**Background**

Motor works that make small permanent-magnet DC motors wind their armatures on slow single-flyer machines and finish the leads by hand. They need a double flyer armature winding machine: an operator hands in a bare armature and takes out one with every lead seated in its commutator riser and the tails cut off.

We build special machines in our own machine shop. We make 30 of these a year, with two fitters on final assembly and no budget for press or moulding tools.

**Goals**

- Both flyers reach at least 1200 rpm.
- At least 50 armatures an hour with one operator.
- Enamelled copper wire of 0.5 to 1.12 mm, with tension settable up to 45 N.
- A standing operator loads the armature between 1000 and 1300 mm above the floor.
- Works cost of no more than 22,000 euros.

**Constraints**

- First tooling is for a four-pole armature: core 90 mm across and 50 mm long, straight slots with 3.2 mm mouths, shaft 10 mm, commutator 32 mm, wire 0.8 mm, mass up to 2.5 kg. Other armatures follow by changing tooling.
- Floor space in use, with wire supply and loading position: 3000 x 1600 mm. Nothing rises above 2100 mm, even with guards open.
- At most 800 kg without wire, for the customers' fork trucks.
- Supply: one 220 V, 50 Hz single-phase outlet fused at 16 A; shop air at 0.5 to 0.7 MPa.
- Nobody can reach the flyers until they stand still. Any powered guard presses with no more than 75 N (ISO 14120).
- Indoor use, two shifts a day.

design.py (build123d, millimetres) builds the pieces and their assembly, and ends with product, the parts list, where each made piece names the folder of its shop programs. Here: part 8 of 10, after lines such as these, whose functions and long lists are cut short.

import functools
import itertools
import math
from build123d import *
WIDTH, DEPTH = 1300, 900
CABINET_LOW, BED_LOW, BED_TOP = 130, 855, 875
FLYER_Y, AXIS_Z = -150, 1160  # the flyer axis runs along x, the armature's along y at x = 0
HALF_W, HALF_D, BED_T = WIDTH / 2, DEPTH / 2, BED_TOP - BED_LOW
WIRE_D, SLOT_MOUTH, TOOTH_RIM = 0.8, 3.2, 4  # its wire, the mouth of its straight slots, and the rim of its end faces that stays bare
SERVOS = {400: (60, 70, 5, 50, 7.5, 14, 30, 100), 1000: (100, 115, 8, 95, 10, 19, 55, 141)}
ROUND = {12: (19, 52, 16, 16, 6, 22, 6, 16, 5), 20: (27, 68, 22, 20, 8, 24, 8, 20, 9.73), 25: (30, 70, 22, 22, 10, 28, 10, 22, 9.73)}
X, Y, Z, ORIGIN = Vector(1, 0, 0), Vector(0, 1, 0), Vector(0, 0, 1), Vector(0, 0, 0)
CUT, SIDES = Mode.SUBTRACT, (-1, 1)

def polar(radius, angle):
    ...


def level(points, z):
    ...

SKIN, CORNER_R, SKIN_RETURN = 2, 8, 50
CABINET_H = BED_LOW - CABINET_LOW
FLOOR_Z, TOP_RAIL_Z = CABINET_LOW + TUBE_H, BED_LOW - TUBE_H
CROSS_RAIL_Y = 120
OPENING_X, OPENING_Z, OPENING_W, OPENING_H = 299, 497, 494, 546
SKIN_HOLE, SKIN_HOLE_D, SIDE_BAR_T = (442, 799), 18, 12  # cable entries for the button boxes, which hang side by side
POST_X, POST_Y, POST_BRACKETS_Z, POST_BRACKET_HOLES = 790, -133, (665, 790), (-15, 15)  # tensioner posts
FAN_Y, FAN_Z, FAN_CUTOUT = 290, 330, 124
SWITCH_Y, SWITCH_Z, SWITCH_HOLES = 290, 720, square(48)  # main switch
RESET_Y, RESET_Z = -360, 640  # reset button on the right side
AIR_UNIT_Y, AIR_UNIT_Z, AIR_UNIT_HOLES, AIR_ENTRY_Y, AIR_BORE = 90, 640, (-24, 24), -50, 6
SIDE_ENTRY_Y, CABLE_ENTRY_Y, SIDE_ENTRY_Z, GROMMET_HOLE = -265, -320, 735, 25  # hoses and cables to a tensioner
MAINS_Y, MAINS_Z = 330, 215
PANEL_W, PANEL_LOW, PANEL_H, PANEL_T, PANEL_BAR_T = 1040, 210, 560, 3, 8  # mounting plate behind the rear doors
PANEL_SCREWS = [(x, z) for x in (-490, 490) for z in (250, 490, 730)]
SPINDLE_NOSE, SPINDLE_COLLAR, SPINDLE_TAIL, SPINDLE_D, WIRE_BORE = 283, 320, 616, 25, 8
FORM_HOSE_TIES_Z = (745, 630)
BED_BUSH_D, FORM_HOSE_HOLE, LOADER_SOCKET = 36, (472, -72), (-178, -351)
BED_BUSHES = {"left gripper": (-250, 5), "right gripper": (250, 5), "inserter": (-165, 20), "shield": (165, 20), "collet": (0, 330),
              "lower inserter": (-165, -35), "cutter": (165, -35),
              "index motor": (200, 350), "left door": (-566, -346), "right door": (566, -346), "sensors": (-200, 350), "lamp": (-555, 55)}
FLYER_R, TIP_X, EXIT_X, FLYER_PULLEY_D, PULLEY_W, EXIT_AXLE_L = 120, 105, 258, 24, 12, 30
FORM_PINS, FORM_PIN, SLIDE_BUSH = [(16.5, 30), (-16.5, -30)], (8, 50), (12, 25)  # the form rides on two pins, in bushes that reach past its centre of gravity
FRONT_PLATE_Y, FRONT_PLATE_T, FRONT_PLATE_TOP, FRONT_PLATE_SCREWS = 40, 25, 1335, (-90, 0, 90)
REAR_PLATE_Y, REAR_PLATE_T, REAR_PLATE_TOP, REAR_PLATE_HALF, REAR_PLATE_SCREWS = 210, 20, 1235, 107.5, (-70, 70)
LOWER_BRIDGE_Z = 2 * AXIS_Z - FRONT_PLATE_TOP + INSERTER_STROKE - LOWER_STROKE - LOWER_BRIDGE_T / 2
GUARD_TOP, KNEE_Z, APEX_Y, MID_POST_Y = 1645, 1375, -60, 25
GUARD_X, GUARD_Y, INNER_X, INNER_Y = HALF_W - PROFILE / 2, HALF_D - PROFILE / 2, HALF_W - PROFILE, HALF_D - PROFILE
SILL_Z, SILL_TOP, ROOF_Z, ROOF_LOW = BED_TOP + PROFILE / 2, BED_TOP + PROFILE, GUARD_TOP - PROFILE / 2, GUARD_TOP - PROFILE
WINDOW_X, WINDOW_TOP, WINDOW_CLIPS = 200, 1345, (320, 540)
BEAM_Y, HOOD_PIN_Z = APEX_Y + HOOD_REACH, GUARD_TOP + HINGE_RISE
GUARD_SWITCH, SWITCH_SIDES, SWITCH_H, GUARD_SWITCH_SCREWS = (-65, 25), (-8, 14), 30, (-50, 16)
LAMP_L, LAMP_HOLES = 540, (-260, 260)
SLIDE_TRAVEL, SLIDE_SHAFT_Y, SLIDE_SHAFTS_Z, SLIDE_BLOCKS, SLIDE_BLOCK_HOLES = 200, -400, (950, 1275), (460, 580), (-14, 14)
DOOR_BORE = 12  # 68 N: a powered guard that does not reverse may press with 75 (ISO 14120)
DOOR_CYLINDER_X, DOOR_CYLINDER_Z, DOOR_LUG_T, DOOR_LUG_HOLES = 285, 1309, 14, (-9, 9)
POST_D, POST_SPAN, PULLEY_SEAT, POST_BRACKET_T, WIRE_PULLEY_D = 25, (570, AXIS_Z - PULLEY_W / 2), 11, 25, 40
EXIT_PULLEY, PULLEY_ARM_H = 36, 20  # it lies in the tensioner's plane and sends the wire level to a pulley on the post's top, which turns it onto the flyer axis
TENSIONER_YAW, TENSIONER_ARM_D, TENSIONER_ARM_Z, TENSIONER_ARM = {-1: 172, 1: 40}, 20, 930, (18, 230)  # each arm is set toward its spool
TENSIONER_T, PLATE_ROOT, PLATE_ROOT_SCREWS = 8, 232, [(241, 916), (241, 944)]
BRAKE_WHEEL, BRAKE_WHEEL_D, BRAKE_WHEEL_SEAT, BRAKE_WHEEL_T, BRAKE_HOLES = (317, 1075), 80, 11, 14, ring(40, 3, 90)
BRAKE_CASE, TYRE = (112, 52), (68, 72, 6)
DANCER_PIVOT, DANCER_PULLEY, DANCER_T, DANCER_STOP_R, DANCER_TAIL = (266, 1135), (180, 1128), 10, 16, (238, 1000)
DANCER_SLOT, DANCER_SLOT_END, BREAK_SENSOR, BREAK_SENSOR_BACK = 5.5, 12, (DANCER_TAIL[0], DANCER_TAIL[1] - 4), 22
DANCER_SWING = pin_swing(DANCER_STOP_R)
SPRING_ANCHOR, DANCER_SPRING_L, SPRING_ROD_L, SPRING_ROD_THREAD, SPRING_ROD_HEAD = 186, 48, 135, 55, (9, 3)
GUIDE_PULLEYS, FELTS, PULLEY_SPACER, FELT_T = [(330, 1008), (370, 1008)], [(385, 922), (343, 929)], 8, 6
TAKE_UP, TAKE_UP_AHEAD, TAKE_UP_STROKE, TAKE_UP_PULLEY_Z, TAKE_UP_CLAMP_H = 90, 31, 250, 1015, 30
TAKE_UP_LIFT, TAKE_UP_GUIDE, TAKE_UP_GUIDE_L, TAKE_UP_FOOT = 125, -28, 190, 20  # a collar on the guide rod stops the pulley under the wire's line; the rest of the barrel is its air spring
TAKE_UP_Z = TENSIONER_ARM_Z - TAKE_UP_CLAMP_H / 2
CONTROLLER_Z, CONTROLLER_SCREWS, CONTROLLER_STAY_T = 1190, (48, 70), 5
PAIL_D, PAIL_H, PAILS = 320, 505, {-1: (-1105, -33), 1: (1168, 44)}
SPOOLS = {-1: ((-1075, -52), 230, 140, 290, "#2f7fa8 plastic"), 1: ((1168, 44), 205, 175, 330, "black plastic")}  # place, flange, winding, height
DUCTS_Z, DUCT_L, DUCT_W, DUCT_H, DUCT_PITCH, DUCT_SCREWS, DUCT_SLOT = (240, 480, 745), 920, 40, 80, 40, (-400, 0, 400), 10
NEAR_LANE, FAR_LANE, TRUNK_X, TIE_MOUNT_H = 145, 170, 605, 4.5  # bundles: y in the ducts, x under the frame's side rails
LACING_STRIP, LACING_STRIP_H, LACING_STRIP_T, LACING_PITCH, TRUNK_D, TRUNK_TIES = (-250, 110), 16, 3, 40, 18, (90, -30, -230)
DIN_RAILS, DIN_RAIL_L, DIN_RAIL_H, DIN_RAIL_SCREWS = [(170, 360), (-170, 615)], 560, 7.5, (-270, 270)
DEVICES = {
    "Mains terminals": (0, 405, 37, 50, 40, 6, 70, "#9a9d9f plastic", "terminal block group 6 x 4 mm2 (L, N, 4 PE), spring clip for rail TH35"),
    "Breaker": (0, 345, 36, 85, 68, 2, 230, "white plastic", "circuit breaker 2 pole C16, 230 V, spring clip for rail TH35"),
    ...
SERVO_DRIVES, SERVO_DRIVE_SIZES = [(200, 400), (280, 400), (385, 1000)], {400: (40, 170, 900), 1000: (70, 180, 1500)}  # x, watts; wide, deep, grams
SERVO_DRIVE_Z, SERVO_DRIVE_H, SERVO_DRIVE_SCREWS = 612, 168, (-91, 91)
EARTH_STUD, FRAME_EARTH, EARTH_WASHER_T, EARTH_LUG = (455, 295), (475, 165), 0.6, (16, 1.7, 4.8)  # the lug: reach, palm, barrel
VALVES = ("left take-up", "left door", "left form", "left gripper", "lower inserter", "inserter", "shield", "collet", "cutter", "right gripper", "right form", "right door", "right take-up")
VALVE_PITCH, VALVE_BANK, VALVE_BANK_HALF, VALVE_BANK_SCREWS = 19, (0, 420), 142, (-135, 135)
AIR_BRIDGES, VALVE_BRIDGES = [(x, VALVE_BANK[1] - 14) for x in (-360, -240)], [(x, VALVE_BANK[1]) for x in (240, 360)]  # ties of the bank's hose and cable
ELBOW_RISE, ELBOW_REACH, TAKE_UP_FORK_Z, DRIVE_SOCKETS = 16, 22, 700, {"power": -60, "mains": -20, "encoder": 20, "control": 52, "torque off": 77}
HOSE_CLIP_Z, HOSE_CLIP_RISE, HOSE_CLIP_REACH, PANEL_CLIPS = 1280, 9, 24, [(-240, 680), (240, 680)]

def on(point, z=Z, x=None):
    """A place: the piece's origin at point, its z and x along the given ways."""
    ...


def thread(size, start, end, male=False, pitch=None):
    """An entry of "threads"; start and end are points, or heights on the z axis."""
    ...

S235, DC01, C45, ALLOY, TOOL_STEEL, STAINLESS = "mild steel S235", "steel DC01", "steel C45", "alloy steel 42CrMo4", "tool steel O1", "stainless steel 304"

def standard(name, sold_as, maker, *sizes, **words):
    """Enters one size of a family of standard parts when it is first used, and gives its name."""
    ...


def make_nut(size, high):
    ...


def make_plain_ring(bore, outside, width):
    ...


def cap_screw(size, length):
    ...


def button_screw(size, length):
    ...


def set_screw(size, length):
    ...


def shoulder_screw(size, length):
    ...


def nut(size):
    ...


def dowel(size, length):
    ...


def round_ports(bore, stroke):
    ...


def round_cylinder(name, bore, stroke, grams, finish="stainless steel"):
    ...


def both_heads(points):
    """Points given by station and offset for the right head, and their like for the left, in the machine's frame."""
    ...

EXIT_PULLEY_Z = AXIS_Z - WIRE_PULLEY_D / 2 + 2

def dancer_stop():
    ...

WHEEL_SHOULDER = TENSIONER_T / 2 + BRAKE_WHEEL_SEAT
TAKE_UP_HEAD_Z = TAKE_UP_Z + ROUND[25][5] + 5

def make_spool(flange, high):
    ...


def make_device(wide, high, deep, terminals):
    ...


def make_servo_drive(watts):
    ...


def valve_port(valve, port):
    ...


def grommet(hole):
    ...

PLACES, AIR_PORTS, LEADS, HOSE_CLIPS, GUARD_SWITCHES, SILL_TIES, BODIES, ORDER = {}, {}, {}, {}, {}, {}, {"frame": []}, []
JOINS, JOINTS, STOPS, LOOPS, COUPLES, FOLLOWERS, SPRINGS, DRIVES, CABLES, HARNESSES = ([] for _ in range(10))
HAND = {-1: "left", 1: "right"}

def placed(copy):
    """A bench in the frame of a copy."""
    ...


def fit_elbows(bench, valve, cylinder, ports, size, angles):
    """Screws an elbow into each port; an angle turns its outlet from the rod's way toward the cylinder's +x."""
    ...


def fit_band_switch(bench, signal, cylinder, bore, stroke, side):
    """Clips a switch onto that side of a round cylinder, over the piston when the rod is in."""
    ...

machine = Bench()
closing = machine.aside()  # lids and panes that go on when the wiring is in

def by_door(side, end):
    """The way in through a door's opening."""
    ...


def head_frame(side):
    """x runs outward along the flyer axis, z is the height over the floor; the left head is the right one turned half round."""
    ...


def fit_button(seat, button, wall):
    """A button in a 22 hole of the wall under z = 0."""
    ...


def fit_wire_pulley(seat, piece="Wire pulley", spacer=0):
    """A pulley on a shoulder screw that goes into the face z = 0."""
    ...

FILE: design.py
def fit_tensioner(side):
    wheel, dancer, take_up = (f"{HAND[side]} {name}" for name in ("brake wheel", "dancer", "take-up"))
    post, front = machine.at(Pos(side * POST_X, POST_Y, 0)), Y * -side
    post.fit("Tensioner post", Pos(0, 0, POST_SPAN[0]), Z, 250)
    post.screws(set_screw(8, 10), [(side * (POST_D / 2 - 0.03 + 10), 0, z) for z in POST_BRACKETS_Z], X * side)
    unit = post.at(Rot(0, 0, TENSIONER_YAW[side])).aside()

    def face(place, ahead=TENSIONER_T / 2, body=None):
        return unit.at(on(Vector(place[0], 0, place[1]) + front * ahead, front, X * side), body)

    def on_arm(piece, station, screw):
        seat = unit.at(on((station, 0, TENSIONER_ARM_Z), Z * side))
        name = seat.fit(piece, Location(), X, TENSIONER_ARM[1] - station + 25)
        seat.screws(set_screw(6, 6), [(screw, 0, TENSIONER_ARM_D / 2 - 0.03 + 6)], Z)
        return name

    unit.fit("Arm hub", Pos(0, 0, TENSIONER_ARM_Z))
    unit.fit("Tensioner arm", on((TENSIONER_ARM[0], 0, TENSIONER_ARM_Z), X), X, 40)
    unit.screws(set_screw(6, 6), [(34, 0, TENSIONER_ARM_Z + TENSIONER_ARM_D / 2 - 0.03 + 6)], Z)
    clamp = on_arm("Take-up clamp", TAKE_UP, 0)
    on_arm("Tensioner fork", TENSIONER_ARM[1], -10)
    plate = unit.fit("Tensioner plate", Location(), X, 25)
    for place in PLATE_ROOT_SCREWS:
        face(place, 14).screws(cap_screw(5, 25), [ORIGIN], Z)

    hub = face(BRAKE_WHEEL, -TENSIONER_T / 2)
    pair = hub.unit(("Tension brake case", "Tension brake shaft"), Location(), ("frame", wheel), -Z, 35)
    hub.screws(button_screw(4, 16), level(BRAKE_HOLES, TENSIONER_T), Z)
    rim = hub.fit("Brake wheel", Pos(0, 0, WHEEL_SHOULDER), Z, 20, wheel)
    hub.step([tyre := hub.put("Wheel tyre", Pos(0, 0, WHEEL_SHOULDER + (BRAKE_WHEEL_T - TYRE[2]) / 2), wheel)], Z, 20)  # stretched over the rim
    JOINS.append([tyre, rim, "glue"])
    hub.fit("Wheel cap", Pos(0, 0, WHEEL_SHOULDER + BRAKE_WHEEL_T), Z, 20, wheel)
    hub.at(body=wheel).screws(cap_screw(4, 14), [(0, 0, WHEEL_SHOULDER + BRAKE_WHEEL_T + 4)], Z)
    hub.joint(wheel, "hinge", wheel, ORIGIN, Z, holds_by=pair)
    for seat in map(face, FELTS):
        seat.fit("Pulley spacer", Location(), Z, 20)
        for k in (0, 1):
            seat.fit("Felt pad", Pos(0, 0, PULLEY_SPACER + k * FELT_T), Z, 20)
        seat.fit("Felt knob", Pos(0, 0, PULLEY_SPACER + 2 * FELT_T), Z, 30)

    pin = face(dancer_stop(), -TENSIONER_T / 2).fit(dowel(5, 16), Location(), Z, 20, press=plate)
    lever = unit.fit("Dancer", Pos(Vector(DANCER_PIVOT[0], 0, DANCER_PIVOT[1]) + front * ((TENSIONER_T + DANCER_T) / 2)), front, 20, dancer)
    face(DANCER_PIVOT).screws(shoulder_screw(8, DANCER_T), [(0, 0, DANCER_T)], Z)
    fit_wire_pulley(face(DANCER_PULLEY, TENSIONER_T / 2 + DANCER_T - 0.05, dancer))
    anchor = face((SPRING_ANCHOR, DANCER_TAIL[1])).at(Rot(0, 0, 90 - 90 * side))
    anchor.fit("Spring anchor", Location(), Z, 20)
    anchor.fit(nut(5), on((0, 0, -TENSIONER_T), -Z), -Z, 10)
    rod, seat = anchor.at(on((0, 0, DANCER_T / 2), X)), DANCER_TAIL[0] + 4 - SPRING_ANCHOR
    spring = rod.fit("Dancer spring", Pos(0, 0, seat), Y, 20)
    rod.fit("Spring rod", Pos(0, 0, seat + DANCER_SPRING_L), Z, 140)
    rod.fit("Wing nut", on((0, 0, -10), -Z), -Z, 25)
    face(DANCER_PIVOT).joint(dancer, "hinge", dancer, (0, 0, DANCER_T / 2), Z * side, (0, DANCER_SWING))
    STOPS.extend({"joint": dancer, "at": at, "between": [lever, pin]} for at in (0, DANCER_SWING))
    SPRINGS.append({"copy": spring, "from": [dancer, rod.point((0, 0, seat))], "to": ["frame", rod.point((0, 0, seat + DANCER_SPRING_L))]})
    face(BREAK_SENSOR, -TENSIONER_T / 2).fit("Wire break sensor", on(ORIGIN, -Z), -Z, 30)
    for place in GUIDE_PULLEYS:
        fit_wire_pulley(face(place), "Flyer pulley", PULLEY_SPACER)

    line = unit.at(Pos(Vector(TAKE_UP, 0, 0) + front * TAKE_UP_AHEAD))
    pair = line.unit(round_cylinder("Take-up", 25, TAKE_UP_STROKE, (380, 200), "#27456e paint"), on((0, 0, TAKE_UP_Z), Z, Y), ("frame", take_up), -Z, 60)
    fit_band_switch(line, take_up + " down", pair[0], 25, TAKE_UP_STROKE, X * -side)
    fit_elbows(line, take_up, pair[0], round_ports(25, TAKE_UP_STROKE), ROUND[25][-1], (180, 0))
    rod_nut = standard("Rod nut M10", "piston rod nut M10 x 1.25", make_nut, 10, 5, material=C45, finish="zinc steel", grams=6, threads=[thread(10, 0, 5, pitch=1.25)])
    line.fit(rod_nut, on((0, 0, TAKE_UP_HEAD_Z), -Z), Z, 25, take_up)
    line.fit("Slide bush", Pos(TAKE_UP_GUIDE, 0, TAKE_UP_Z + TAKE_UP_CLAMP_H - SLIDE_BUSH[1]), Z, 30, press=clamp)
    head = line.fit("Take-up head", Pos(0, 0, TAKE_UP_HEAD_Z), Z, 25, take_up)
    guide = line.fit("Take-up guide", Pos(TAKE_UP_GUIDE, 0, TAKE_UP_HEAD_Z + TAKE_UP_FOOT - TAKE_UP_GUIDE_L), Z, TAKE_UP_GUIDE_L + 5, take_up, press=head)
    collar = line.fit("Take-up collar", on((TAKE_UP_GUIDE, 0, TAKE_UP_Z - TAKE_UP_LIFT), -Z), -Z, 20, take_up, clamp=guide)
    fit_wire_pulley(line.at(on(Z * TAKE_UP_PULLEY_Z - front * 8, -front), take_up))
    line.cylinder(take_up, pair, take_up, (0, 0, TAKE_UP_Z), Z, (0, TAKE_UP_LIFT), 247, 500, [collar, clamp])
    if side < 0:
        stay = unit.at(Pos(TAKE_UP, 0, TENSIONER_ARM_Z) * Rot(0, 0, 180))
        stay.fit("Controller stay", Location(), Y, 20)
        stay.screws(cap_screw(5, 16), [(k * 9, 24 + CONTROLLER_STAY_T, 0) for k in SIDES], Y)
        stay.fit("Tension controller", Pos(0, 0, CONTROLLER_Z - TENSIONER_ARM_Z), Z, 20)
        stay.screws(cap_screw(5, 16), [(0, y, CONTROLLER_Z - TENSIONER_ARM_Z - CONTROLLER_STAY_T) for y in CONTROLLER_SCREWS], -Z)
    post.bring(HAND[side] + " tensioner", unit, Z, 280)
    post.at(Rot(0, 0, TENSIONER_YAW[side])).screws(set_screw(8, 10), [(0.03 - POST_D / 2 - 10, 0, TENSIONER_ARM_Z)], -X)
    top = post.at(Pos(0, 0, EXIT_PULLEY_Z) * Rot(0, 0, TENSIONER_YAW[side]))
    top.fit("Pulley arm", Location(), Z, 25)
    top.screws(set_screw(8, 10), [(0.03 - POST_D / 2 - 10, 0, 0)], -X)
    fit_wire_pulley(top.at(on(X * EXIT_PULLEY + front * PULLEY_SEAT, front)))
    fit_wire_pulley(post.at(Pos(0, 0, POST_SPAN[1])))

    (x, y), flange, wound, high, colour = SPOOLS[side]
    pail, hand = machine.fit("Wire pail", Pos(*PAILS[side], 0), X * side), HAND[side].capitalize()
    sold_as = f"spool {flange} x {high} of enamelled copper wire {WIRE_D}"
    spool = machine.unit((standard(hand + " spool", sold_as, make_spool, flange, high, material="ABS", finish=colour, grams=900, prop=True),
                          standard(hand + " spool wire", sold_as, make_plain_ring, 110, wound, high - 32, material="copper", finish="#7a2f1c paint", prop=True)),
                         Pos(x, y, 4), ("frame", "frame"), Z, PAIL_H, Pos(0, 0, 16))
    JOINS.append([spool[0], pail, "rests"])

    def wrap(body, centre, radius, *angles, lead=0):
        middle = (angles[0] + angles[-1]) / 2
        return [(body, face(tuple(Vector(*centre) + Vector(*polar(radius, angle))), PULLEY_SEAT + PULLEY_W / 2 + lead * (angle - middle) / 360).point(ORIGIN)) for angle in angles]

    groove, small = WIRE_PULLEY_D / 2 - 1.5, FLYER_PULLEY_D / 2 - 1.5
    on_flyer = [(SPINDLE_TAIL, 0), (SPINDLE_NOSE, 0), (EXIT_X, -0.5), (EXIT_X - 7, 2), (EXIT_X - 20, 13), (TIP_X + 20, FLYER_R - 3), (TIP_X + 7, FLYER_R + 8), (TIP_X, FLYER_R + small)]
    thread_wire([("frame", (x - side * flange / 2 - side * 3, y, high)), *wrap("frame", FELTS[1], 5, 0), *wrap("frame", GUIDE_PULLEYS[1], small, 180),
                 *wrap("frame", BRAKE_WHEEL, (TYRE[1] + WIRE_D) / 2 + 0.1, *range(0, 436, 29), lead=2), *wrap(dancer, DANCER_PULLEY, groove, 80, 120, 160),
                 *wrap(take_up, (TAKE_UP, TAKE_UP_PULLEY_Z), groove, -25, -90, -155),
                 *wrap("frame", (EXIT_PULLEY, EXIT_PULLEY_Z), groove, 20, 55, 90), *[("frame", post.point(Vector(way) * groove + Z * AXIS_Z)) for way in (top.way(front), -Y)],
                 *[(HAND[side] + " flyer", (side * station, FLYER_Y + radius, AXIS_Z)) for station, radius in on_flyer]])

def thread_wire(stops):
    """The winding wire, taut from spool to flyer tip over these (body, point)."""
    points = [Vector(point) for _, point in stops]
    ways = [(after - before).normalized() for before, after in zip(points[:1] + points, points[1:] + points[-1:])]
    CABLES.append({"d": WIRE_D, "finish": "copper", "through": [[body, machine.point(point), machine.way(way)] for (body, point), way in zip(stops, ways)]})


def fit_hose_clip(valve, place):
    clip = machine.at(place)
    HOSE_CLIPS[valve] = {"clip": {"by": clip.fit("Hose clip", Location(), Z, 60), "at": clip.point((HOSE_CLIP_REACH, 0, HOSE_CLIP_RISE)), "along": [0, 0, -1]}}
    clip.screws(button_screw(5, 10), [(0, 0, 2)], Z, 50)


def fit_earth_stud(face, sheet):
    """A screw from behind the sheet is the stud; the wire leaves along x."""
    face.reached().screws(button_screw(5, 16), [(0, 0, -sheet)], -Z)
    for piece, z in (("Earth washer", 0), ("Earth lug", EARTH_WASHER_T), (nut(5), EARTH_WASHER_T + EARTH_LUG[1])):
        face.fit(piece, Pos(0, 0, z), Z, 20)


def fit_controls():
    fit_earth_stud(machine.at(on((*FRAME_EARTH, FLOOR_Z + SKIN), Z, -X)).reached(*by_door(1, 1)), SKIN)
    board = machine.aside()
    board.fit("Mounting plate", Pos(0, CROSS_RAIL_Y, 0))

    def spot(x, z, rise=0):
        return board.at(on((x, CROSS_RAIL_Y + PANEL_T + rise, z), Y, -X))

    for z in DUCTS_Z:
        duct = spot(0, z).fit("Wiring duct", Location(), Z, 20)
        spot(0, z, 2).screws(button_screw(5, 10), [(x, 0, 0) for x in DUCT_SCREWS], Z)
        for side in SIDES:
            way_in = [(side * OPENING_X, y, height) for y, height in ((HALF_D - 85, z), (HALF_D - 85, OPENING_Z), (HALF_D + 100, OPENING_Z))]
            closing.reached(*way_in).fit("Duct lid", spot(side * DUCT_L / 4, z, DUCT_H).frame, Z, 20, snap=duct)
    rails = []
    for x, z in DIN_RAILS:
        rails.append(spot(x, z).fit("Device rail", Location(), Z, 20))
        spot(x, z, 1).screws(button_screw(5, 10), [(u, 0, 0) for u in DIN_RAIL_SCREWS], Z)
    for name, (row, x, *sizes, grams, finish, sold_as) in DEVICES.items():
        spot(x, DIN_RAILS[row][1], DIN_RAIL_H).fit(standard(name, sold_as, make_device, *sizes, material="PA6", finish=finish, grams=grams), Location(), Z, 20, clamp=rails[row])
    for x, watts in SERVO_DRIVES:
        drive = standard(f"Servo drive {watts} W", f"servo amplifier 220 V {watts} W, pulse input, RS-485, safe torque off", make_servo_drive, watts, material="PC", finish="#303234 plastic", grams=SERVO_DRIVE_SIZES[watts][2])
        spot(x, SERVO_DRIVE_Z).fit(drive, Location(), Z, 20)
        spot(x, SERVO_DRIVE_Z, 3).screws(button_screw(5, 10), [(0, v, 0) for v in SERVO_DRIVE_SCREWS], Z)
    fit_earth_stud(spot(*EARTH_STUD), PANEL_T)
    machine.bring("mounting plate", board, path=[[0, 40, 0], [0, 0, CABINET_H]])
    machine.fit_all(cap_screw(6, 12), [on((x, CROSS_RAIL_Y + PANEL_T, z), Y) for x, z in PANEL_SCREWS], Y, 60)
    valves = machine.at(on((VALVE_BANK[0], CROSS_RAIL_Y, VALVE_BANK[1]), -Y))
    valves.fit("Valve bank", Location(), Z, 60)
    valves.screws(cap_screw(5, 25), [(x, 0, 20) for x in VALVE_BANK_SCREWS], Z, 5)
    for hand, (x, z) in zip(HAND.values(), PANEL_CLIPS):
        fit_hose_clip(hand + " gripper", on((x, CROSS_RAIL_Y, z), -Y, X * -math.copysign(1, x)))

    def skin(side, y, z):
        return machine.at(on((side * HALF_W, y, z), X * side, Y * side))

    for side, piece in ((-1, "Filter fan"), (1, "Outlet filter")):
        sheet = f"{HAND[side].capitalize()} skin-1"
        skin(side, FAN_Y, FAN_Z).fit(piece, Location(), Z, 70, clamp=sheet)
        for y in (SIDE_ENTRY_Y, CABLE_ENTRY_Y):
            skin(side, y, SIDE_ENTRY_Z).fit(grommet(GROMMET_HOLE), Location(), Z, 10, snap=sheet)
        for number, end in enumerate(SIDES, 1):
            machine.fit(grommet(SKIN_HOLE_D), on((side * SKIN_HOLE[0], end * HALF_D, SKIN_HOLE[1]), Y * end), Y * end, 10, snap=f"Door skin-{number}")
    skin(-1, AIR_ENTRY_Y, AIR_UNIT_Z).fit(grommet(GROMMET_HOLE), Location(), Z, 10, snap="Left skin-1")
    air = skin(-1, AIR_UNIT_Y, AIR_UNIT_Z)
    air.fit("Air unit", Location(), Z, 20)
    air.fit_all(button_screw(5, 10), [on((0, y, -SKIN), -Z) for y in AIR_UNIT_HOLES], -Z, 90)
    switch = skin(1, SWITCH_Y, SWITCH_Z)
    body = switch.fit("Main switch body", Pos(0, 0, -SKIN), -Z, 70)
    _, handle = switch.unit(("Main switch plate", "Main switch handle"), Location(), ("frame", "main switch"), Z, 30)
    switch.screws(button_screw(4, 16), level(SWITCH_HOLES, 6), Z)
    switch.joint("main switch", "hinge", "main switch", ORIGIN, Z, (0, 90), holds_by=[handle, body])
    fit_button(skin(1, RESET_Y, RESET_Z), "Reset button", SKIN)
    mains = skin(1, MAINS_Y, MAINS_Z)
    mains.fit("Mains gland", Location(), Z, 20)
    mains.fit("Gland nut", on((0, 0, -SKIN), -Z), -Z, 80)


# ---- Hoses and wiring, laid before the lids and the cabinet's doors go on
LAID_AFTER = "Right spool-1"


def lay_hoses(valve, fork, heading, way, lengths, cover="green spiral", after=LAID_AFTER):
    """Two hoses from a cylinder to its valve. They meet at fork and run together along way; lengths are from each port to the fork (a list, if by way of a hold), and from there on."""
    bank = placed("Valve bank-1")
    ends, runs, hoses = {}, [{"via": ["fork", lengths[2], *way, "valve fork"], "cover": cover}], []
    for k, line, length in zip(SIDES, "AB", lengths):
        ends[line], ends["valve " + line] = AIR_PORTS[valve, line], {"on": "Valve bank-1", "by": "fitting", "at": bank.point(valve_port(valve, k)), "out": bank.way(Z)}
        runs += [[line, *(length if isinstance(length, list) else [length]), "fork"], ["valve fork", 51, "valve " + line]]
        hoses.append({"kind": "PU hose 6x4 green", "d": 6, "from": "valve " + line, "to": line})
    forks = {"fork": {"at": list(fork), "along": machine.way(Vector(heading).normalized())}, "valve fork": {"at": bank.point(Vector(valve_port(valve, 0)) + Z * 50), "along": bank.way(-Z)}}
    HARNESSES.append({"name": valve.capitalize() + " air", "after": after, "ends": ends, "holds": forks | HOSE_CLIPS.get(valve, {}), "runs": runs, "cables": hoses})


def through_bed(x, y):
    return [[x, y, BED_TOP + 25], [x, y, BED_LOW - 25]]


def lay_air():
    lay_hoses("inserter", (-62, 0, 1378), (-1, 1, -1), ["clip", 960, [-185, 30, 1130], *through_bed(*BED_BUSHES["inserter"]), [-110, -20, 540]], (64, 100, 135))
    lay_hoses("shield", (45, 96, 1005), (1, 0, -1), [[135, 85, 965], *through_bed(*BED_BUSHES["shield"]), [90, -20, 540]], (67, 67, 765))
    lay_hoses("lower inserter", (-80, -14, 958), (-1, 0.3, 0), [[-138, -15, 945], *through_bed(*BED_BUSHES["lower inserter"]), [-130, -55, 540]], (65, 69, 662))
    lay_hoses("cutter", (148, 115, 1215), -Z, ["clip", 830, [150, 10, 1000], *through_bed(*BED_BUSHES["cutter"]), [150, -35, 700], [120, -55, 540]], (120, 70, 122))
    lay_hoses("collet", (55, 373, 1026), -Z, [*through_bed(*BED_BUSHES["collet"]), [0, 250, 788], [10, 70, 788], [19, -30, 580], [19, -45, 460]], (86, 86, 998))
    for side, hand in HAND.items():
        head, take_up = machine.at(head_frame(side)), placed(f"Take-up cylinder body-{1 if side < 0 else 2}")
        lay_hoses(hand + " gripper", (side * 155, 304, 1160), -Z, [[side * 190, 200, 1000], *through_bed(*BED_BUSHES[hand + " gripper"]), "clip", 450, [side * 130, 20, 480]], (115, 115, 736))
        lay_hoses(hand + " form", head.point((476, -52, 918)), head.way((-0.3, -1, -0.8)),
                  [*through_bed(*both_heads([FORM_HOSE_HOLE])[side > 0]), "clip", FORM_HOSE_TIES_Z[0] - FORM_HOSE_TIES_Z[1] + 1, "lower clip", 620 if side > 0 else 600,
                   head.point((480, -95, 545)), head.point((390, -90, 480)), [side * 160, -70, 440]],
                  (42, 84, 196), after=f"Spindle belt guard-{1 if side > 0 else 2}")
        barrel = Vector(side * 450, SLIDE_SHAFT_Y, DOOR_CYLINDER_Z) + Vector(0, *polar(DOOR_BORE / 2 + 4, 90))
        HOSE_CLIPS[hand + " door"] = {"barrel": {"tie": f"Door cylinder body-{1 if side < 0 else 2}", "at": machine.point(barrel), "along": [side, 0, 0]}}
        lay_hoses(hand + " door", (side * 598, -350, 1325), (side * 0.6, 1, -0.8),
                  [[side * 610, -322, 1200], [side * 580, -330, 1000], *through_bed(*BED_BUSHES[hand + " door"]), [side * 480, -320, 540], [side * 190, -170, 420], [side * 104, -60, 420]],
                  ([140, "barrel", 172], 72, 1400), "grey spiral", f"Door lug-{1 if side < 0 else 2}")
        entry = [[side * (HALF_W + reach), SIDE_ENTRY_Y, SIDE_ENTRY_Z] for reach in (30, -25)]
        lay_hoses(hand + " take-up", take_up.point((-side * 62, -22, TAKE_UP_FORK_Z - TAKE_UP_Z)), take_up.way((-side, 0.6, 0)),
                  [*entry, [side * 595, SIDE_ENTRY_Y, 560], [side * 400, -130, 380]], (210, 105, 1200))


# Mains nets: L and N at the cord, 1 behind the main switch, 2 behind the breaker, L3 behind the 10 A fuse, 4 behind the contactor, L5 behind the 2 A fuse
AXES = ("Index", "Laying", "Winding")
INPUTS = [*(f"{hand} {name}" for hand in HAND.values() for name in ("form shut", "form open", "gripper back", "take-up down", "wire broken")),
          "collet open", "shield forward", "shield back", "inserter down", "inserter up", "lower inserter back", "cutter open", "loader out", "air good", "cycle start", "mode"]
SCREEN_NETS, LOADER_NETS, VALVE_NETS = ["+24V control", "0V", "RS485 A", "RS485 B"], ["+24V", "0V", "loader out"], [*(valve + " valve" for valve in VALVES), "0V"]
PULSE_NETS = {axis: [f"{axis} pulse", f"{axis} direction", f"{axis} ready", "0V", "drive bus A", "drive bus B"] for axis in AXES}  # the PLC reads the absolute positions over the bus
FUSED_NETS, TORQUE_NETS = ["+24V safety", "+24V control", "+24V"], ["torque on A", "torque on B", "0V"]
BRAKE_NETS = {side: [f"{hand} brake +", f"{hand} brake -"] for side, hand in HAND.items()}
SAFETY_CHAINS = {"S": ("emergency stop", "left guard door", "hood", "right guard door"), "D": ("left sliding door", "right sliding door")}
UNLOCK_NETS = {"D": ("unlock request", "unlock"), "S": ("service request", "service unlock")}  # for each chain: from the PLC to the standstill monitor, and on to the solenoids
# the net on each terminal of a device, along its underside and along its top; the signal terminals are taken as the cables come in
POLES = {
    "Mains terminals": 2 * [["L", "N", *4 * ["PE"]]],
    "Breaker": [["L2", "N2"], ["L1", "N1"]],
    "Fuse holder": [["L2", "L2"], ["L3", "L5"]],
    "Contactor": [["L4", "N4", None, "S34", "0V"], ["L3", "N2", None, "reset", "drives on"]],
    "Standstill monitor": [["+24V safety", "0V", *UNLOCK_NETS["D"], *UNLOCK_NETS["S"]], [f"Winding {phase}" for phase in "UVW"]],
    "Power supply": [["L5", "N2", "PE"], ["+24V supply", "0V"]],
    "Supply terminals": 2 * [[net for net, count in {"L4": 3, "N4": 3, "N2": 3, "L5": 2, "PE": 2, "+24V supply": 3, "0V": 4}.items() for _ in range(count)]],
    "Fuse terminals": [3 * ["+24V supply"], FUSED_NETS],
    "Door relay": [["drives on", "0V", "tools on"], ["D11", "D12", "D21", "D22", *TORQUE_NETS[:2]]],
    "Safety relay": [["S11", "S12", "S21", "S22", "air on", "air on"], ["+24V safety", "0V", "S33", "S34", "drives on", "drives on"]],
    "PLC": [["+24V control", "0V", "air on", "lamp", "tools on", *(request for request, _ in UNLOCK_NETS.values()), *INPUTS], [*SCREEN_NETS, *sum(PULSE_NETS.values(), []), *VALVE_NETS]],
    "Signal terminals": 2 * [[None] * DEVICES["Signal terminals"][5]],
}
TAKEN, WIRE_GROUP, CABLE_GROUP = set(), 30, 17  # so many neighbouring terminals share a slot of the duct
CORE_COLOURS = ("brown", "blue", "black", "white", "grey", "pink", "green", "yellow", "red", "violet", "orange", "blue", "brown", "white")
PLUG_LENGTHS = {"ferrule": 5, "screw": 2, "Micro-Fit": 8, "pluggable": 10, "D-sub": 34, "M8": 30}
SWITCH_CABLE, SENSOR_CABLE, SAFETY_CABLE, DATA_CABLE = ("2x0.14 cable", 3.5), ("3x0.25 sensor cable", 3.8), ("4x0.34 cable", 5.2), ("4x0.25 screened cable", 5.3)
TWIN_CABLE, QUAD_CABLE, VALVE_CABLE, MOTOR_CABLE = ("2x0.5 cable", 5), ("4x0.5 cable", 5.7), ("14x0.25 cable", 7.8), ("4x1.0 screened cable", 7.5)
DRIVE_CABLE, LOCK_CABLE = ("6x0.14 screened cable", 5.3), ("6x0.25 cable", 5.4)
BUTTON_CABLES, SYSTEM_CABLES = {2: ("2x0.25 cable", 4.2), 4: ("4x0.25 cable", 4.8)}, {2: 3.5, 3: 3.5, 4: 3.9, 7: 4.7, 10: 5.4}  # LiYY, by the number of cores


def safety_nets(guard):
    """Both channels of a safety relay run through the contacts of its chain in series."""
    letter, chain = next(item for item in SAFETY_CHAINS.items() if guard in item[1])
    links, place = "1" + "abc"[:len(chain) - 1] + "2", chain.index(guard)
    return [letter + channel + link for channel in "12" for link in links[place:place + 2]]


def terminal(device, side, number):
    _, _, wide, high, deep, count = DEVICES[device][:6]
    return placed(device + "-1").point(((number + 0.5) * wide / count - wide / 2, side * high / 2, 0.45 * deep))


def socket(copy, by, at, out, row=None, **words):
    """An end of a harness, given in the frame of the copy that it is on."""
    seat = placed(copy)
    return {"on": copy, "by": by, "at": seat.point(at), "out": seat.way(out), **({"row": seat.way(row)} if row else {}), **words}


def way_in(x, y, z):
    """To a point in the cabinet through the nearest door's opening, to one in the guard through the loading opening or under the open hood."""
    if abs(x) > HALF_W:
        return []
    if z < BED_LOW:
        return [(x, max(y, CROSS_RAIL_Y + DUCT_H + 30) if y > CROSS_RAIL_Y else y, OPENING_Z), *by_door(math.copysign(1, x), math.copysign(1, y - CROSS_RAIL_Y))]
    if z < LOWER_BRIDGE_Z and abs(x) < WINDOW_X and FLYER_Y < y < FRONT_PLATE_Y:
        return [(x, -DEPTH, z)]
    return [(x, depth, ROOF_LOW - 60) for depth in (y, -DEPTH)]


class Loom:
    """A harness. In the ducts it keeps to its lane and comes from the side upstream; each run is cut to the way that it is led, with a little to spare."""

    def __init__(self, name, lane=NEAR_LANE, upstream=1, after=LAID_AFTER):
        self.lane, self.upstream, self.stations, self.nets, self.drops = lane, upstream, [set() for _ in DUCTS_Z], {}, {}
        self.ends, self.holds, self.runs, self.wires, self.cables = {}, {}, [], [], []
        self.harness = {"name": name, "after": after, "ends": self.ends, "holds": self.holds, "runs": self.runs, "wires": self.wires, "cables": self.cables}
        HARNESSES.append(self.harness)

    def end(self, name, end, nets=()):
        self.ends[name], self.nets[name] = end, list(nets)
        return name

    def hold(self, at, along, name=None, **words):
        name = name or f"{'hold' if words else 'fork'} {len(self.holds) + 1}"
        self.holds[name] = {"at": machine.point(at), "along": machine.way(Vector(along).normalized()), **words}
        return name

    def tie(self, host, point, out, along, bundle):
        """A cable tie on a mount that is stuck to the host's face at point; the loom goes in after its last mount."""
        mount = self.harness["after"] = machine.reached(*way_in(*Vector(point) + Vector(out) * 40)).fit("Tie mount", on(point, out, along), out, 40, glue=host)
        return self.hold(Vector(point) + Vector(out) * (TIE_MOUNT_H + bundle / 2), along, tie=mount)

    def bridges(self, places, bundle):
        """Cable ties through the mounting plate, on its front."""
        return [self.hold((x, CROSS_RAIL_Y - bundle / 2, z), X, tie="Mounting plate-1") for x, z in places]

    def leave(self, stop, toward):
        """Where a free length starts, and a point on the way that it first takes."""
        if stop in self.ends:
            end = self.ends[stop]
            start, way = Vector(end["at"]) + Vector(end["out"]) * PLUG_LENGTHS.get(end["by"].split()[0], 0), Vector(end.get("exit", end["out"]))
        else:
            start, way = Vector(self.holds[stop]["at"]), Vector(self.holds[stop]["along"])
            way *= math.copysign(1, way.dot(Vector((self.ends | self.holds)[toward]["at"] if isinstance(toward, str) else toward) - start))
        return [start, start + way * 10]

    def run(self, start, *way, spare=0, **words):
        via, points = [start], []
        for stop in way:
            if not isinstance(stop, str):
                points.append(machine.point(stop))
                continue
            line = [*self.leave(start, [*points, stop][0]), *map(Vector, points), *self.leave(stop, [start, *points][-1])[::-1]]
            via += [math.ceil(1.01 * sum((b - a).length for a, b in zip(line, line[1:]))) + spare, *points, stop]
            start, points = stop, []
        self.runs.append({"via": via, **words})
        return start

    def duct(self, number, x):
        self.stations[number].add(x)
        return self.hold((x, self.lane, DUCTS_Z[number]), X, f"duct {number + 1} at {x}")

    def slot(self, number, x, side):
        """The way into a duct through the slot at x of its lower or upper wall."""
        return [(x, self.lane, DUCTS_Z[number] + side * (DUCT_W / 2 + 8)), (x + 5 * self.upstream, self.lane, DUCTS_Z[number] + side * 8), self.duct(number, x + DUCT_PITCH * self.upstream)]

    def drop(self, device, side, numbers, group):
        """Ferrules in these terminals. Those of one group go together into the nearest slot of the duct on that side."""
        name = f"{device} {'top' if side > 0 else 'underside'} {group}"
        self.ends.setdefault(name, {"on": device + "-1", "by": "ferrule", "out": [0, 0, side], "pins": {}})["pins"] |= {str(k + 1): terminal(device, side, k) for k in numbers}
        pins = self.ends[name]["pins"].values()
        self.ends[name]["at"], self.drops[name] = machine.point(sum(map(Vector, pins), ORIGIN) / len(pins)), (DEVICES[device][0] + (side > 0), -side)
        TAKEN.update((device, side, k) for k in numbers)
        return name

    def pole(self, unit, net, side, group=None):
        """The pin for a net; on a device a free terminal, on that side if there is a choice."""
        if unit in self.nets:
            return f"{unit}.{self.nets[unit].index(net) + 1}"
        poles = [(s, k) for s in (side, -side) for k, name in enumerate(POLES[unit][s > 0]) if name == net]
        side, k = min(poles, key=lambda pole: (unit, *pole) in TAKEN)
        return f"{self.drop(unit, side, [k], group or k // WIRE_GROUP + 1)}.{k + 1}"

    def wire(self, start, end, section, amps, **colours):
        """Single wires, given as net=colour; they leave a terminal block at its top and come to one from below."""
        for net, colour in colours.items():
            self.wires.append([net, self.pole(start, net, 1, "links" if start == end else None), self.pole(end, net, -1), f"{section} mm2 {colour}", amps * (net != "PE")])

    def system_cables(self, start, end, nets, amps):
        """Signals between two devices, in one cable from each group of terminals."""
        groups = {}
        for net in nets:
            (first, pin), (second, other) = self.pole(start, net, 1, "links" if start == end else None).split("."), self.pole(end, net, -1).split(".")
            groups.setdefault((first, second), []).append([net, pin, other])
        for (first, second), cores in groups.items():
            count = min(n for n in SYSTEM_CABLES if n >= len(cores))
            self.cables.append({"kind": f"{count}x0.14 cable", "d": SYSTEM_CABLES[count], "from": first, "to": second, "cores": [[*core, colour, amps] for core, colour in zip(cores, CORE_COLOURS)]})

    def cable(self, start, end, kind, amps, skip=0):
        """kind is (name, diameter); at the start, so many pins are skipped."""
        cores = [[net, str(skip + pin), str(pin), *(("green-yellow", 0) if net == "PE" else (colour, amps))] for pin, (net, colour) in enumerate(zip(self.nets[end], CORE_COLOURS), 1)]
        self.cables.append({"kind": kind[0], "d": kind[1], "from": start, "to": end, **({"cores": cores} if cores else {})})

    def connect(self, name, end, nets, kind, amps=0.01, device="Signal terminals"):
        """A unit with its cable to neighbouring terminals on a device's top."""
        row = POLES[device][1]
        if device == "Signal terminals":
            row[row.count(None) - len(nets):row.count(None)] = nets
        first = next(k for k in range(len(row)) if row[k:k + len(nets)] == nets)
        self.cable(self.drop(device, 1, range(first, first + len(nets)), first // CABLE_GROUP + 1), self.end(name, end, nets), kind, amps, first)
        return name

    def switch(self, signal, by="lead"):
        return self.connect(signal, LEADS[signal] | {"by": by}, ["+24V", signal], SWITCH_CABLE)

    def guard_switch(self, guard, out):
        """Its lead leaves by one end, or by the top."""
        at = (0, 3, SWITCH_H) if out == Z else (GUARD_SWITCH[out.X > 0], 0, 7)
        _, unlock = next(UNLOCK_NETS[letter] for letter, chain in SAFETY_CHAINS.items() if guard in chain)
        return self.connect(guard + " switch", socket(GUARD_SWITCHES[guard], "lead", at, out), [*safety_nets(guard), unlock, "0V"], LOCK_CABLE, 0.1)

    def close(self):
        """Leads the wires from the terminals into the ducts and along them."""
        for name, (number, side) in self.drops.items():
            self.run(name, *self.slot(number, duct_slot(self.ends[name]["at"][0]), side))
        for number, stations in enumerate(self.stations):
            if len(stations) > 1:
                self.run(*[self.duct(number, x) for x in sorted(stations)], cover="ties", **{"in": f"Wiring duct-{number + 1}"})


def duct_slot(x):
    return max(math.floor(x / DUCT_PITCH) * DUCT_PITCH + DUCT_PITCH // 2, DUCT_PITCH - DUCT_L // 2)


def drive_socket(number, name, by, row=Y):
    watts = SERVO_DRIVES[number][1]
    copy = f"Servo drive {watts} W-{[w for _, w in SERVO_DRIVES[:number + 1]].count(watts)}"
    return socket(copy, by, (0, DRIVE_SOCKETS[name], SERVO_DRIVE_SIZES[watts][1] + 3), Z, row, keyed="labelled")


def lay_air_supply():
    hose = ("PU hose 8x6 blue", 8)
    loom = Loom("Shop air")
    inlet, shop = loom.end("inlet", socket("Air unit-1", "fitting", (-62, 0, 30), -X)), loom.end("shop", {"by": "open", "at": [-900, 430, 5], "out": [1, 0, 0]})
    loom.cable(shop, inlet, hose, 0)
    loom.run(inlet, (-685, 230, 610), (-700, 330, 400), (-720, 410, 90), (-790, 430, 10), shop)
    loom = Loom("Valve air")
    outlet, bank = loom.end("outlet", socket("Air unit-1", "fitting", (62, 0, 30), X)), loom.end("bank", socket("Valve bank-1", "fitting", (-VALVE_BANK_HALF - 12, -14, 12), -X))
    loom.cable(outlet, bank, hose, 0)
    loom.run(outlet, *level([(-688, -12), (-678, AIR_ENTRY_Y + 6), (-HALF_W, AIR_ENTRY_Y), (-620, AIR_ENTRY_Y)], AIR_UNIT_Z - 4), (-540, 0, 540), (-450, 90, 420),
             *loom.bridges(AIR_BRIDGES, 8), bank)


def lay_mains():
    loom = Loom("Mains cord")
    cord = loom.connect("cord", {"by": "open", "at": [860, -480, 5], "out": [0, 1, 0]}, ["L", "N", "PE"], ("3x1.5 mains cable", 9), 10, "Mains terminals")
    loom.run(cord, (900, -200, 6), (820, 200, 6), (760, MAINS_Y - 20, 130), (720, MAINS_Y, MAINS_Z - 5), loom.hold((HALF_W + 8, MAINS_Y, MAINS_Z), X, by="Mains gland-1"),
             (580, MAINS_Y - 10, MAINS_Z + 5), (515, 180, 290), loom.tie("Mounting plate-1", (505, CROSS_RAIL_Y + PANEL_T, 380), Y, Z, 9), (495, 138, 430), (460, 145, 448), (425, 148, 430), "Mains terminals top 1")

    loom, earth = Loom("Mains wiring"), {"PE": "green-yellow"}
    switch = [loom.end(name, socket("Main switch body-1", "ferrule", (0, side * 29, -40), Y * side, X, pitch=18), nets) for name, side, nets in (("Switch in", -1, ("L", "N")), ("Switch out", 1, ("L1", "N1")))]
    fork = loom.run(loom.duct(1, DUCT_L // 2), (530, 170, 490), (620, SWITCH_Y - 20, 540), loom.tie("Right skin-1", (HALF_W - SKIN, SWITCH_Y, 610), -X, Z, 8), cover="sleeve")
    loom.run(fork, switch[0])
    loom.run(fork, (585, SWITCH_Y - 15, 670), (580, SWITCH_Y - 5, 760), (595, SWITCH_Y, 780), switch[1])
    loom.run(loom.end("Fan", socket("Filter fan-1", "ferrule", (FAN_CUTOUT / 2, 50, -45), X, Y, pitch=7), ("L5", "N2", "PE")), (-585, 170, 400), (-520, NEAR_LANE, 475), loom.duct(1, -DUCT_L // 2), cover="sleeve")
    for name, host, lug, side, bend in (("Frame earth", "Cabinet floor-1", "Earth lug-1", -1, (428, 160, 182)), ("Plate earth", "Mounting plate-1", "Earth lug-2", 1, (422, 132, 288))):
        loom.run(loom.end(name, socket(lug, "ring M5", (EARTH_LUG[0], 0, EARTH_LUG[2] / 2), X, drawn=lug) | {"on": host}, ["PE"]), bend, *loom.slot(0, 420, side))
    loom.run(*loom.slot(0, 100, 1)[::-1], *loom.slot(1, 100, -1), cover="spiral")
    loom.wire("Mains terminals", "Switch in", 1.5, 10, L="black", N="blue")
    loom.wire("Switch out", "Breaker", 1.5, 10, L1="black", N1="blue")
    loom.wire("Breaker", "Fuse holder", 1.5, 9, L2="black")
    loom.wire("Breaker", "Fuse holder", 1.5, 1, L2="black")
    loom.wire("Breaker", "Supply terminals", 1.5, 10, N2="blue")
    loom.wire("Fuse holder", "Contactor", 1.5, 9, L3="black")
    loom.wire("Supply terminals", "Contactor", 1.5, 9, N2="blue")
    loom.wire("Contactor", "Supply terminals", 1.5, 9, L4="black", N4="blue")
    loom.wire("Fuse holder", "Supply terminals", 0.75, 1, L5="black")
    loom.wire("Supply terminals", "Power supply", 0.75, 0.9, L5="black", N2="blue", **earth)
    loom.wire("Supply terminals", "Fan", 0.75, 0.1, L5="black", N2="blue", **earth)
    for number, (axis, (x, watts)) in enumerate(zip(AXES, SERVO_DRIVES)):
        drive = loom.end(axis + " drive", drive_socket(number, "mains", "pluggable 5.08 3"), ("L4", "N4", "PE"))
        beside, (_, y, z) = x - SERVO_DRIVE_SIZES[watts][0] / 2 - 15, loom.ends[drive]["at"]
        loom.run(drive, ((x + beside) / 2, y + 40, z), (beside, y + 10, z - 10), (beside, 190, 540), *loom.slot(1, duct_slot(beside), 1), cover="ties")
        loom.wire("Supply terminals", drive, 1.5, watts / 200, L4="black", N4="blue")
        loom.wire("Mains terminals", drive, 1.5, 0, **earth)
    loom.wire("Mains terminals", "Supply terminals", 1.5, 0, **earth)
    for name in ("Frame earth", "Plate earth"):
        loom.wire("Mains terminals", name, 2.5, 0, **earth)
    loom.close()


def lay_servo_cables():
    """Each motor has a power and an encoder cable to its drive; those from the front are tied to the cabinet's floor and pass under the mounting plate."""
    for number, (axis, motor, (x, watts)) in enumerate(zip(AXES, ("Servo 400 W case-2", "Servo 400 W case-1", "Servo 1000 W case-1"), SERVO_DRIVES)):
        loom, (flange, *_, length) = Loom(axis + " servo cables"), SERVOS[watts]
        if axis == "Index":
            near, far = loom.tie("Indexer rear plate-1", (REAR_PLATE_HALF, REAR_PLATE_Y + REAR_PLATE_T / 2, 935), X, Y, 11), loom.hold((x + 20, 385, 720), Z)
            way, swing = [(140, 290, 950), (195, 340, 935), *through_bed(*BED_BUSHES["index motor"])], [(15, 155, 958), (105, 145, 935)]
        else:
            near, far = loom.hold(placed(motor).point((0, flange / 2 + 130, 42 - length)), Z), loom.hold((x + 20, 385, 470), Z)
            first, last = (loom.tie("Cabinet floor-1", (x, CROSS_RAIL_Y + k * 110, FLOOR_Z + SKIN), Z, Y, 11) for k in SIDES)
            way, swing = [(x - 40, -110, 230), first, last, (x + 10, 345, 215)], []
        loom.run(near, *way, far, cover="ties")
        for kind, height, plug, cable, nets, amps in (("power", 55, "pluggable 5.08 4", MOTOR_CABLE, [*(f"{axis} {phase}" for phase in "UVW"), "PE"], watts / 160),
                                                      ("encoder", 30, "Micro-Fit 2x2", DATA_CABLE, [f"{axis} {core}" for core in ("+5V", "0V", "D+", "D-")], 0.2)):
            lead, drive = loom.end(kind, socket(motor, "lead", (0, flange / 2 + 9, height - length), Y), nets), loom.end(kind + " socket", drive_socket(number, kind, plug), nets)
            loom.cable(drive, lead, cable, amps)
            loom.run(lead, *swing, near)
            loom.run(far, Vector(loom.ends[drive]["at"]) + Vector(15, 75, 20 if axis == "Index" else -20), drive)
        if axis == "Winding":  # the standstill monitor listens to the motor's phases, in twin ferrules
            _, y, z = loom.ends["power socket"]["at"]
            loom.run("power socket", (x - 8, y + 35, z - 15), (x - 10, y + 10, z - 38), (duct_slot(x), 215, z - 36), *loom.slot(1, duct_slot(x), 1), cover="sleeve")
            loom.wire("power socket", "Standstill monitor", 1, 0.01, **dict.fromkeys(POLES["Standstill monitor"][1], "black"))
            loom.close()


def lay_control_wiring():
    """24 V, and all that runs between the devices; laid when the signal terminals have their cables."""
    loom = Loom("Control wiring", FAR_LANE)
    loom.run(*loom.slot(0, -140, 1)[::-1], *loom.slot(1, -140, -1), cover="spiral")
    loom.run(*loom.slot(1, 140, 1)[::-1], *loom.slot(2, 140, -1), cover="spiral")
    loom.wire("Power supply", "Supply terminals", 1, 4.3, **{"+24V supply": "red", "0V": "white"})
    for net, (device, amps) in zip(FUSED_NETS, (("Safety relay", 1.4), ("PLC", 1.8), ("Signal terminals", 1.1))):
        loom.wire("Supply terminals", "Fuse terminals", 0.75, amps, **{"+24V supply": "red"})
        loom.wire("Fuse terminals", device, 0.5, amps, **{net: "red"})
        loom.wire("Supply terminals", device, 0.75, amps, **{"0V": "white"})
    loom.wire("Fuse terminals", "Standstill monitor", 0.5, 0.1, **{"+24V safety": "red"})
    for device in ("Contactor", "Door relay", "Standstill monitor"):
        loom.wire("Supply terminals", device, 0.5, 0.25, **{"0V": "white"})
    for start, end, amps, nets in (("Safety relay", "Contactor", 0.25, ("drives on", "S34")), ("Safety relay", "Signal terminals", 0.2, ("air on", "S33")), ("Signal terminals", "Contactor", 0.05, ["reset"]),
                                   ("Safety relay", "Door relay", 0.8, ["drives on"]), ("Door relay", "PLC", 0.65, ["tools on"]),
                                   ("Safety relay", "PLC", 0.01, ["air on"]), ("PLC", "Signal terminals", 0.5, ["lamp"])):
        loom.wire(start, end, 0.5, amps, **dict.fromkeys(nets, "blue"))
    for (request, unlock), amps in zip(UNLOCK_NETS.values(), (0.2, 0.3)):
        loom.wire("PLC", "Standstill monitor", 0.5, amps, **{request: "blue"})
        loom.wire("Standstill monitor", "Signal terminals", 0.5, amps, **{unlock: "blue"})
    loom.system_cables("Signal terminals", "PLC", INPUTS, 0.01)
    loom.system_cables("Safety relay", "Signal terminals", POLES["Safety relay"][0][:4], 0.05)
    loom.system_cables("Door relay", "Signal terminals", POLES["Door relay"][1][:4], 0.05)
    loom.system_cables("Signal terminals", "Signal terminals", [*BRAKE_NETS[1], *(channel + link for channel in ("S1", "S2") for link in "abc"), "D1a", "D2a"], 0.35)
    plugs = [loom.end(axis + " torque off", drive_socket(number, "torque off", "pluggable 3.81 3", X), TORQUE_NETS) for number, axis in enumerate(AXES)]
    x, y, z = loom.ends[plugs[0]]["at"]
    loom.run(plugs[0], (x - 18, y + 35, z), (x - 36, y + 5, z), (x - 34, 210, z + 8), *loom.slot(2, duct_slot(x - 30), -1), cover="ties")
    loom.wire("Door relay", plugs[0], 0.5, 0.05, **dict.fromkeys(TORQUE_NETS[:2], "yellow"))
    loom.wire("Supply terminals", plugs[0], 0.5, 0.1, **{"0V": "white"})
    for first, second in zip(plugs, plugs[1:]):  # looped on in twin ferrules
        loom.run(first, *[Vector(loom.ends[plug]["at"]) + Vector(k * 15, 40, 0) for plug, k in ((first, 1), (second, -1))], second)
        loom.wire(first, second, 0.5, 0.05, **dict(zip(TORQUE_NETS, ("yellow", "yellow", "white"))))
    for number, axis in enumerate(AXES):
        drive = loom.connect(axis + " drive", drive_socket(number, "control", "D-sub 9"), PULSE_NETS[axis], DRIVE_CABLE, device="PLC")
        x, y, z = loom.ends[drive]["at"]
        slot = duct_slot(x - 20)
        loom.run(drive, (x - 8, y + 75, z + 25), (slot, y + 70, z + 85), (slot, y, 795), (slot + 5, 205, 800), (slot + 3, FAR_LANE + 3, 775), (slot - 10, FAR_LANE, 748), loom.duct(2, slot - 2 * DUCT_PITCH))
    valves = loom.connect("valves", socket("Valve bank-1", "D-sub 15", (VALVE_BANK_HALF, 0, 12.5), X, Y), VALVE_NETS, VALVE_CABLE, 0.1, "PLC")
    loom.run(valves, *loom.bridges(VALVE_BRIDGES, 8), (470, 95, 460), (545, 105, 600), (545, 165, 710), (505, FAR_LANE, 743), loom.duct(2, DUCT_L // 2))
    loom.close()


def lay_side_wiring(side):
    """From the top duct's end a trunk runs forward under the frame's side rail, and sheds the cables of that half of the machine."""
    hand, number = HAND[side], 1 if side < 0 else 2
    loom, trunk_z = Loom(hand.capitalize() + " wiring", upstream=side), TOP_RAIL_Z - 11.5
    head, plate = machine.at(head_frame(side)), placed(f"Tensioner plate-{number}")
    rear, middle, front = (loom.hold((side * TRUNK_X, y, trunk_z), Y, tie=f"Lacing strip-{number}") for y in TRUNK_TIES)
    loom.run(loom.duct(2, side * DUCT_L // 2), (side * 530, 160, 755), (side * 590, 150, 790), rear, middle, front, cover="spiral")

    fork = loom.hold(head.point((500, -5, 1028)), head.way(X))
    for state, station in (("shut", 523), ("open", 548)):
        loom.run(loom.switch(f"{hand} form {state}"), head.point((station, 0, 1024)), fork)
    under_bed = loom.tie("Bed plate-1", head.point((495, -150, BED_LOW)), -Z, head.way(X - Y), 6)
    loom.run(fork, *map(head.point, [(482, -25, 1020), (478, -70, 985), (478, -80, 900), (474, -80, 845), (468, -100, 826), (476, -128, 838)]), under_bed)
    loom.run(under_bed, *map(head.point, [(535, -170, 825), (575, -150, trunk_z)]), front if side > 0 else rear)

    x, y = BED_BUSHES[hand + " door"]
    sill = [loom.hold(at, along, tie=mount, after=mount) for at, along, mount in SILL_TIES[side]]  # the switch's lead is tied before the door's shafts go in
    loom.run(loom.guard_switch(hand + " sliding door", X * -side), sill[0], sill[1], (side * 603, -403, SILL_Z), sill[2],
             (side * 608, y + 10, 903), (side * 586, y + 12, 920), *through_bed(x + side * 3, y + 8), (side * 588, -305, trunk_z), front)

    entry = loom.hold((side * (HALF_W + 45), CABLE_ENTRY_Y, SIDE_ENTRY_Z), X)
    loom.run(entry, (side * (HALF_W - 15), CABLE_ENTRY_Y, SIDE_ENTRY_Z), (side * 608, -310, 755), (side * TRUNK_X, -280, 795), front)
    loom.run(loom.switch(hand + " take-up down", "M8 3"), plate.point((80, -side * 120, 635)), (side * 780, -300, 700), entry)
    barrel = loom.hold(plate.point((TAKE_UP + 17, -side * TAKE_UP_AHEAD, 810)), Z, tie=f"Take-up cylinder body-{number}")
    loom.run(barrel, plate.point((105, -side * 70, 750)), (side * 780, -300, 735), entry)
    arm = loom.hold(plate.point((170, side * 13, TENSIONER_ARM_Z)), plate.way(X), tie=f"Tensioner arm-{number}")
    sensor = loom.connect("wire break", socket(f"Wire break sensor-{number}", "lead", (0, 0, BREAK_SENSOR_BACK), Z), ["+24V", hand + " wire broken"], SWITCH_CABLE)
    loom.run(sensor, *[plate.point((u, side * back, v)) for u, back, v in ((232, 46, 988), (218, 44, 962), (198, 24, 938))], arm, plate.point((125, side * 16, 900)), barrel)
    brake = socket(f"Tension brake case-{number}", "M8 3", (0, -BRAKE_CASE[0] / 2, -24), -Y)
    if side < 0:
        controller = loom.connect("controller", socket("Tension controller-1", "pluggable 3.81 4", (38, 60, 0), -Z, X), ["+24V", "0V", *BRAKE_NETS[1]], QUAD_CABLE, 0.75)
        loom.run(controller, loom.tie("Controller stay-1", plate.point((TAKE_UP, -24 - CONTROLLER_STAY_T, 1050)), plate.way(-Y), Z, 6), plate.point((100, -48, 930)), plate.point((115, 0, 865)), barrel)
        short = Loom("Left brake cable")
        short.cable(short.end("controller", socket("Tension controller-1", "pluggable 3.81 2", (-38, 60, 0), -Z, X)), short.end("brake", brake, BRAKE_NETS[-1]), TWIN_CABLE, 0.35)
        short.run("brake", *map(plate.point, [(305, -35, 957), (250, -72, 965), (140, -66, 1110)]), "controller")
        lay_left_branches(loom, rear, front)
    else:
        loom.run(loom.connect("brake", brake, BRAKE_NETS[1], TWIN_CABLE, 0.35), *[plate.point((u, 28, v)) for u, v in ((305, 950), (230, 932))], arm)
        lay_right_branches(loom, entry, front)
    loom.close()


def lay_left_branches(loom, rear, front):
    lamp = loom.connect("lamp", socket("Work lamp-1", "lead", (20 - LAMP_L / 2, 0, -20), -X), ["lamp", "0V"], TWIN_CABLE, 0.5)
    down_post = [loom.tie("Guard post-5", (-INNER_X, MID_POST_Y, z), X, Z, 5) for z in (1500, 1250, 1000)]
    loom.run(lamp, loom.tie("Roof beam-1", (-450, BEAM_Y, ROOF_LOW), -Z, X, 5), (-570, -20, 1603), (-608, 20, 1565), *down_post, (-575, 48, 935), *through_bed(*BED_BUSHES["lamp"]), (-570, 35, 805), (-598, 45, 800), rear)
    dump = loom.connect("dump valve", socket("Air unit-1", "M8 4", (55, 50, 30), X), ["air on", "0V", "+24V", "air good"], SAFETY_CABLE, 0.2)
    loom.run(dump, (-692, -28, 678), *level([(-680, AIR_ENTRY_Y + 3), (-635, AIR_ENTRY_Y)], AIR_UNIT_Z + 6), (-610, -45, 680), (-TRUNK_X, 20, 785), rear)
    loader = loom.connect("loader", socket("Loader socket-1", "M8 3", (0, 0, -BED_T - 8), -Z), LOADER_NETS, SENSOR_CABLE)
    loom.run(loader, (-200, -343, 792), (-260, -320, 830), loom.tie("Bed plate-1", (-340, -310, BED_LOW), -Z, X, 4), (-570, -290, 805), front)
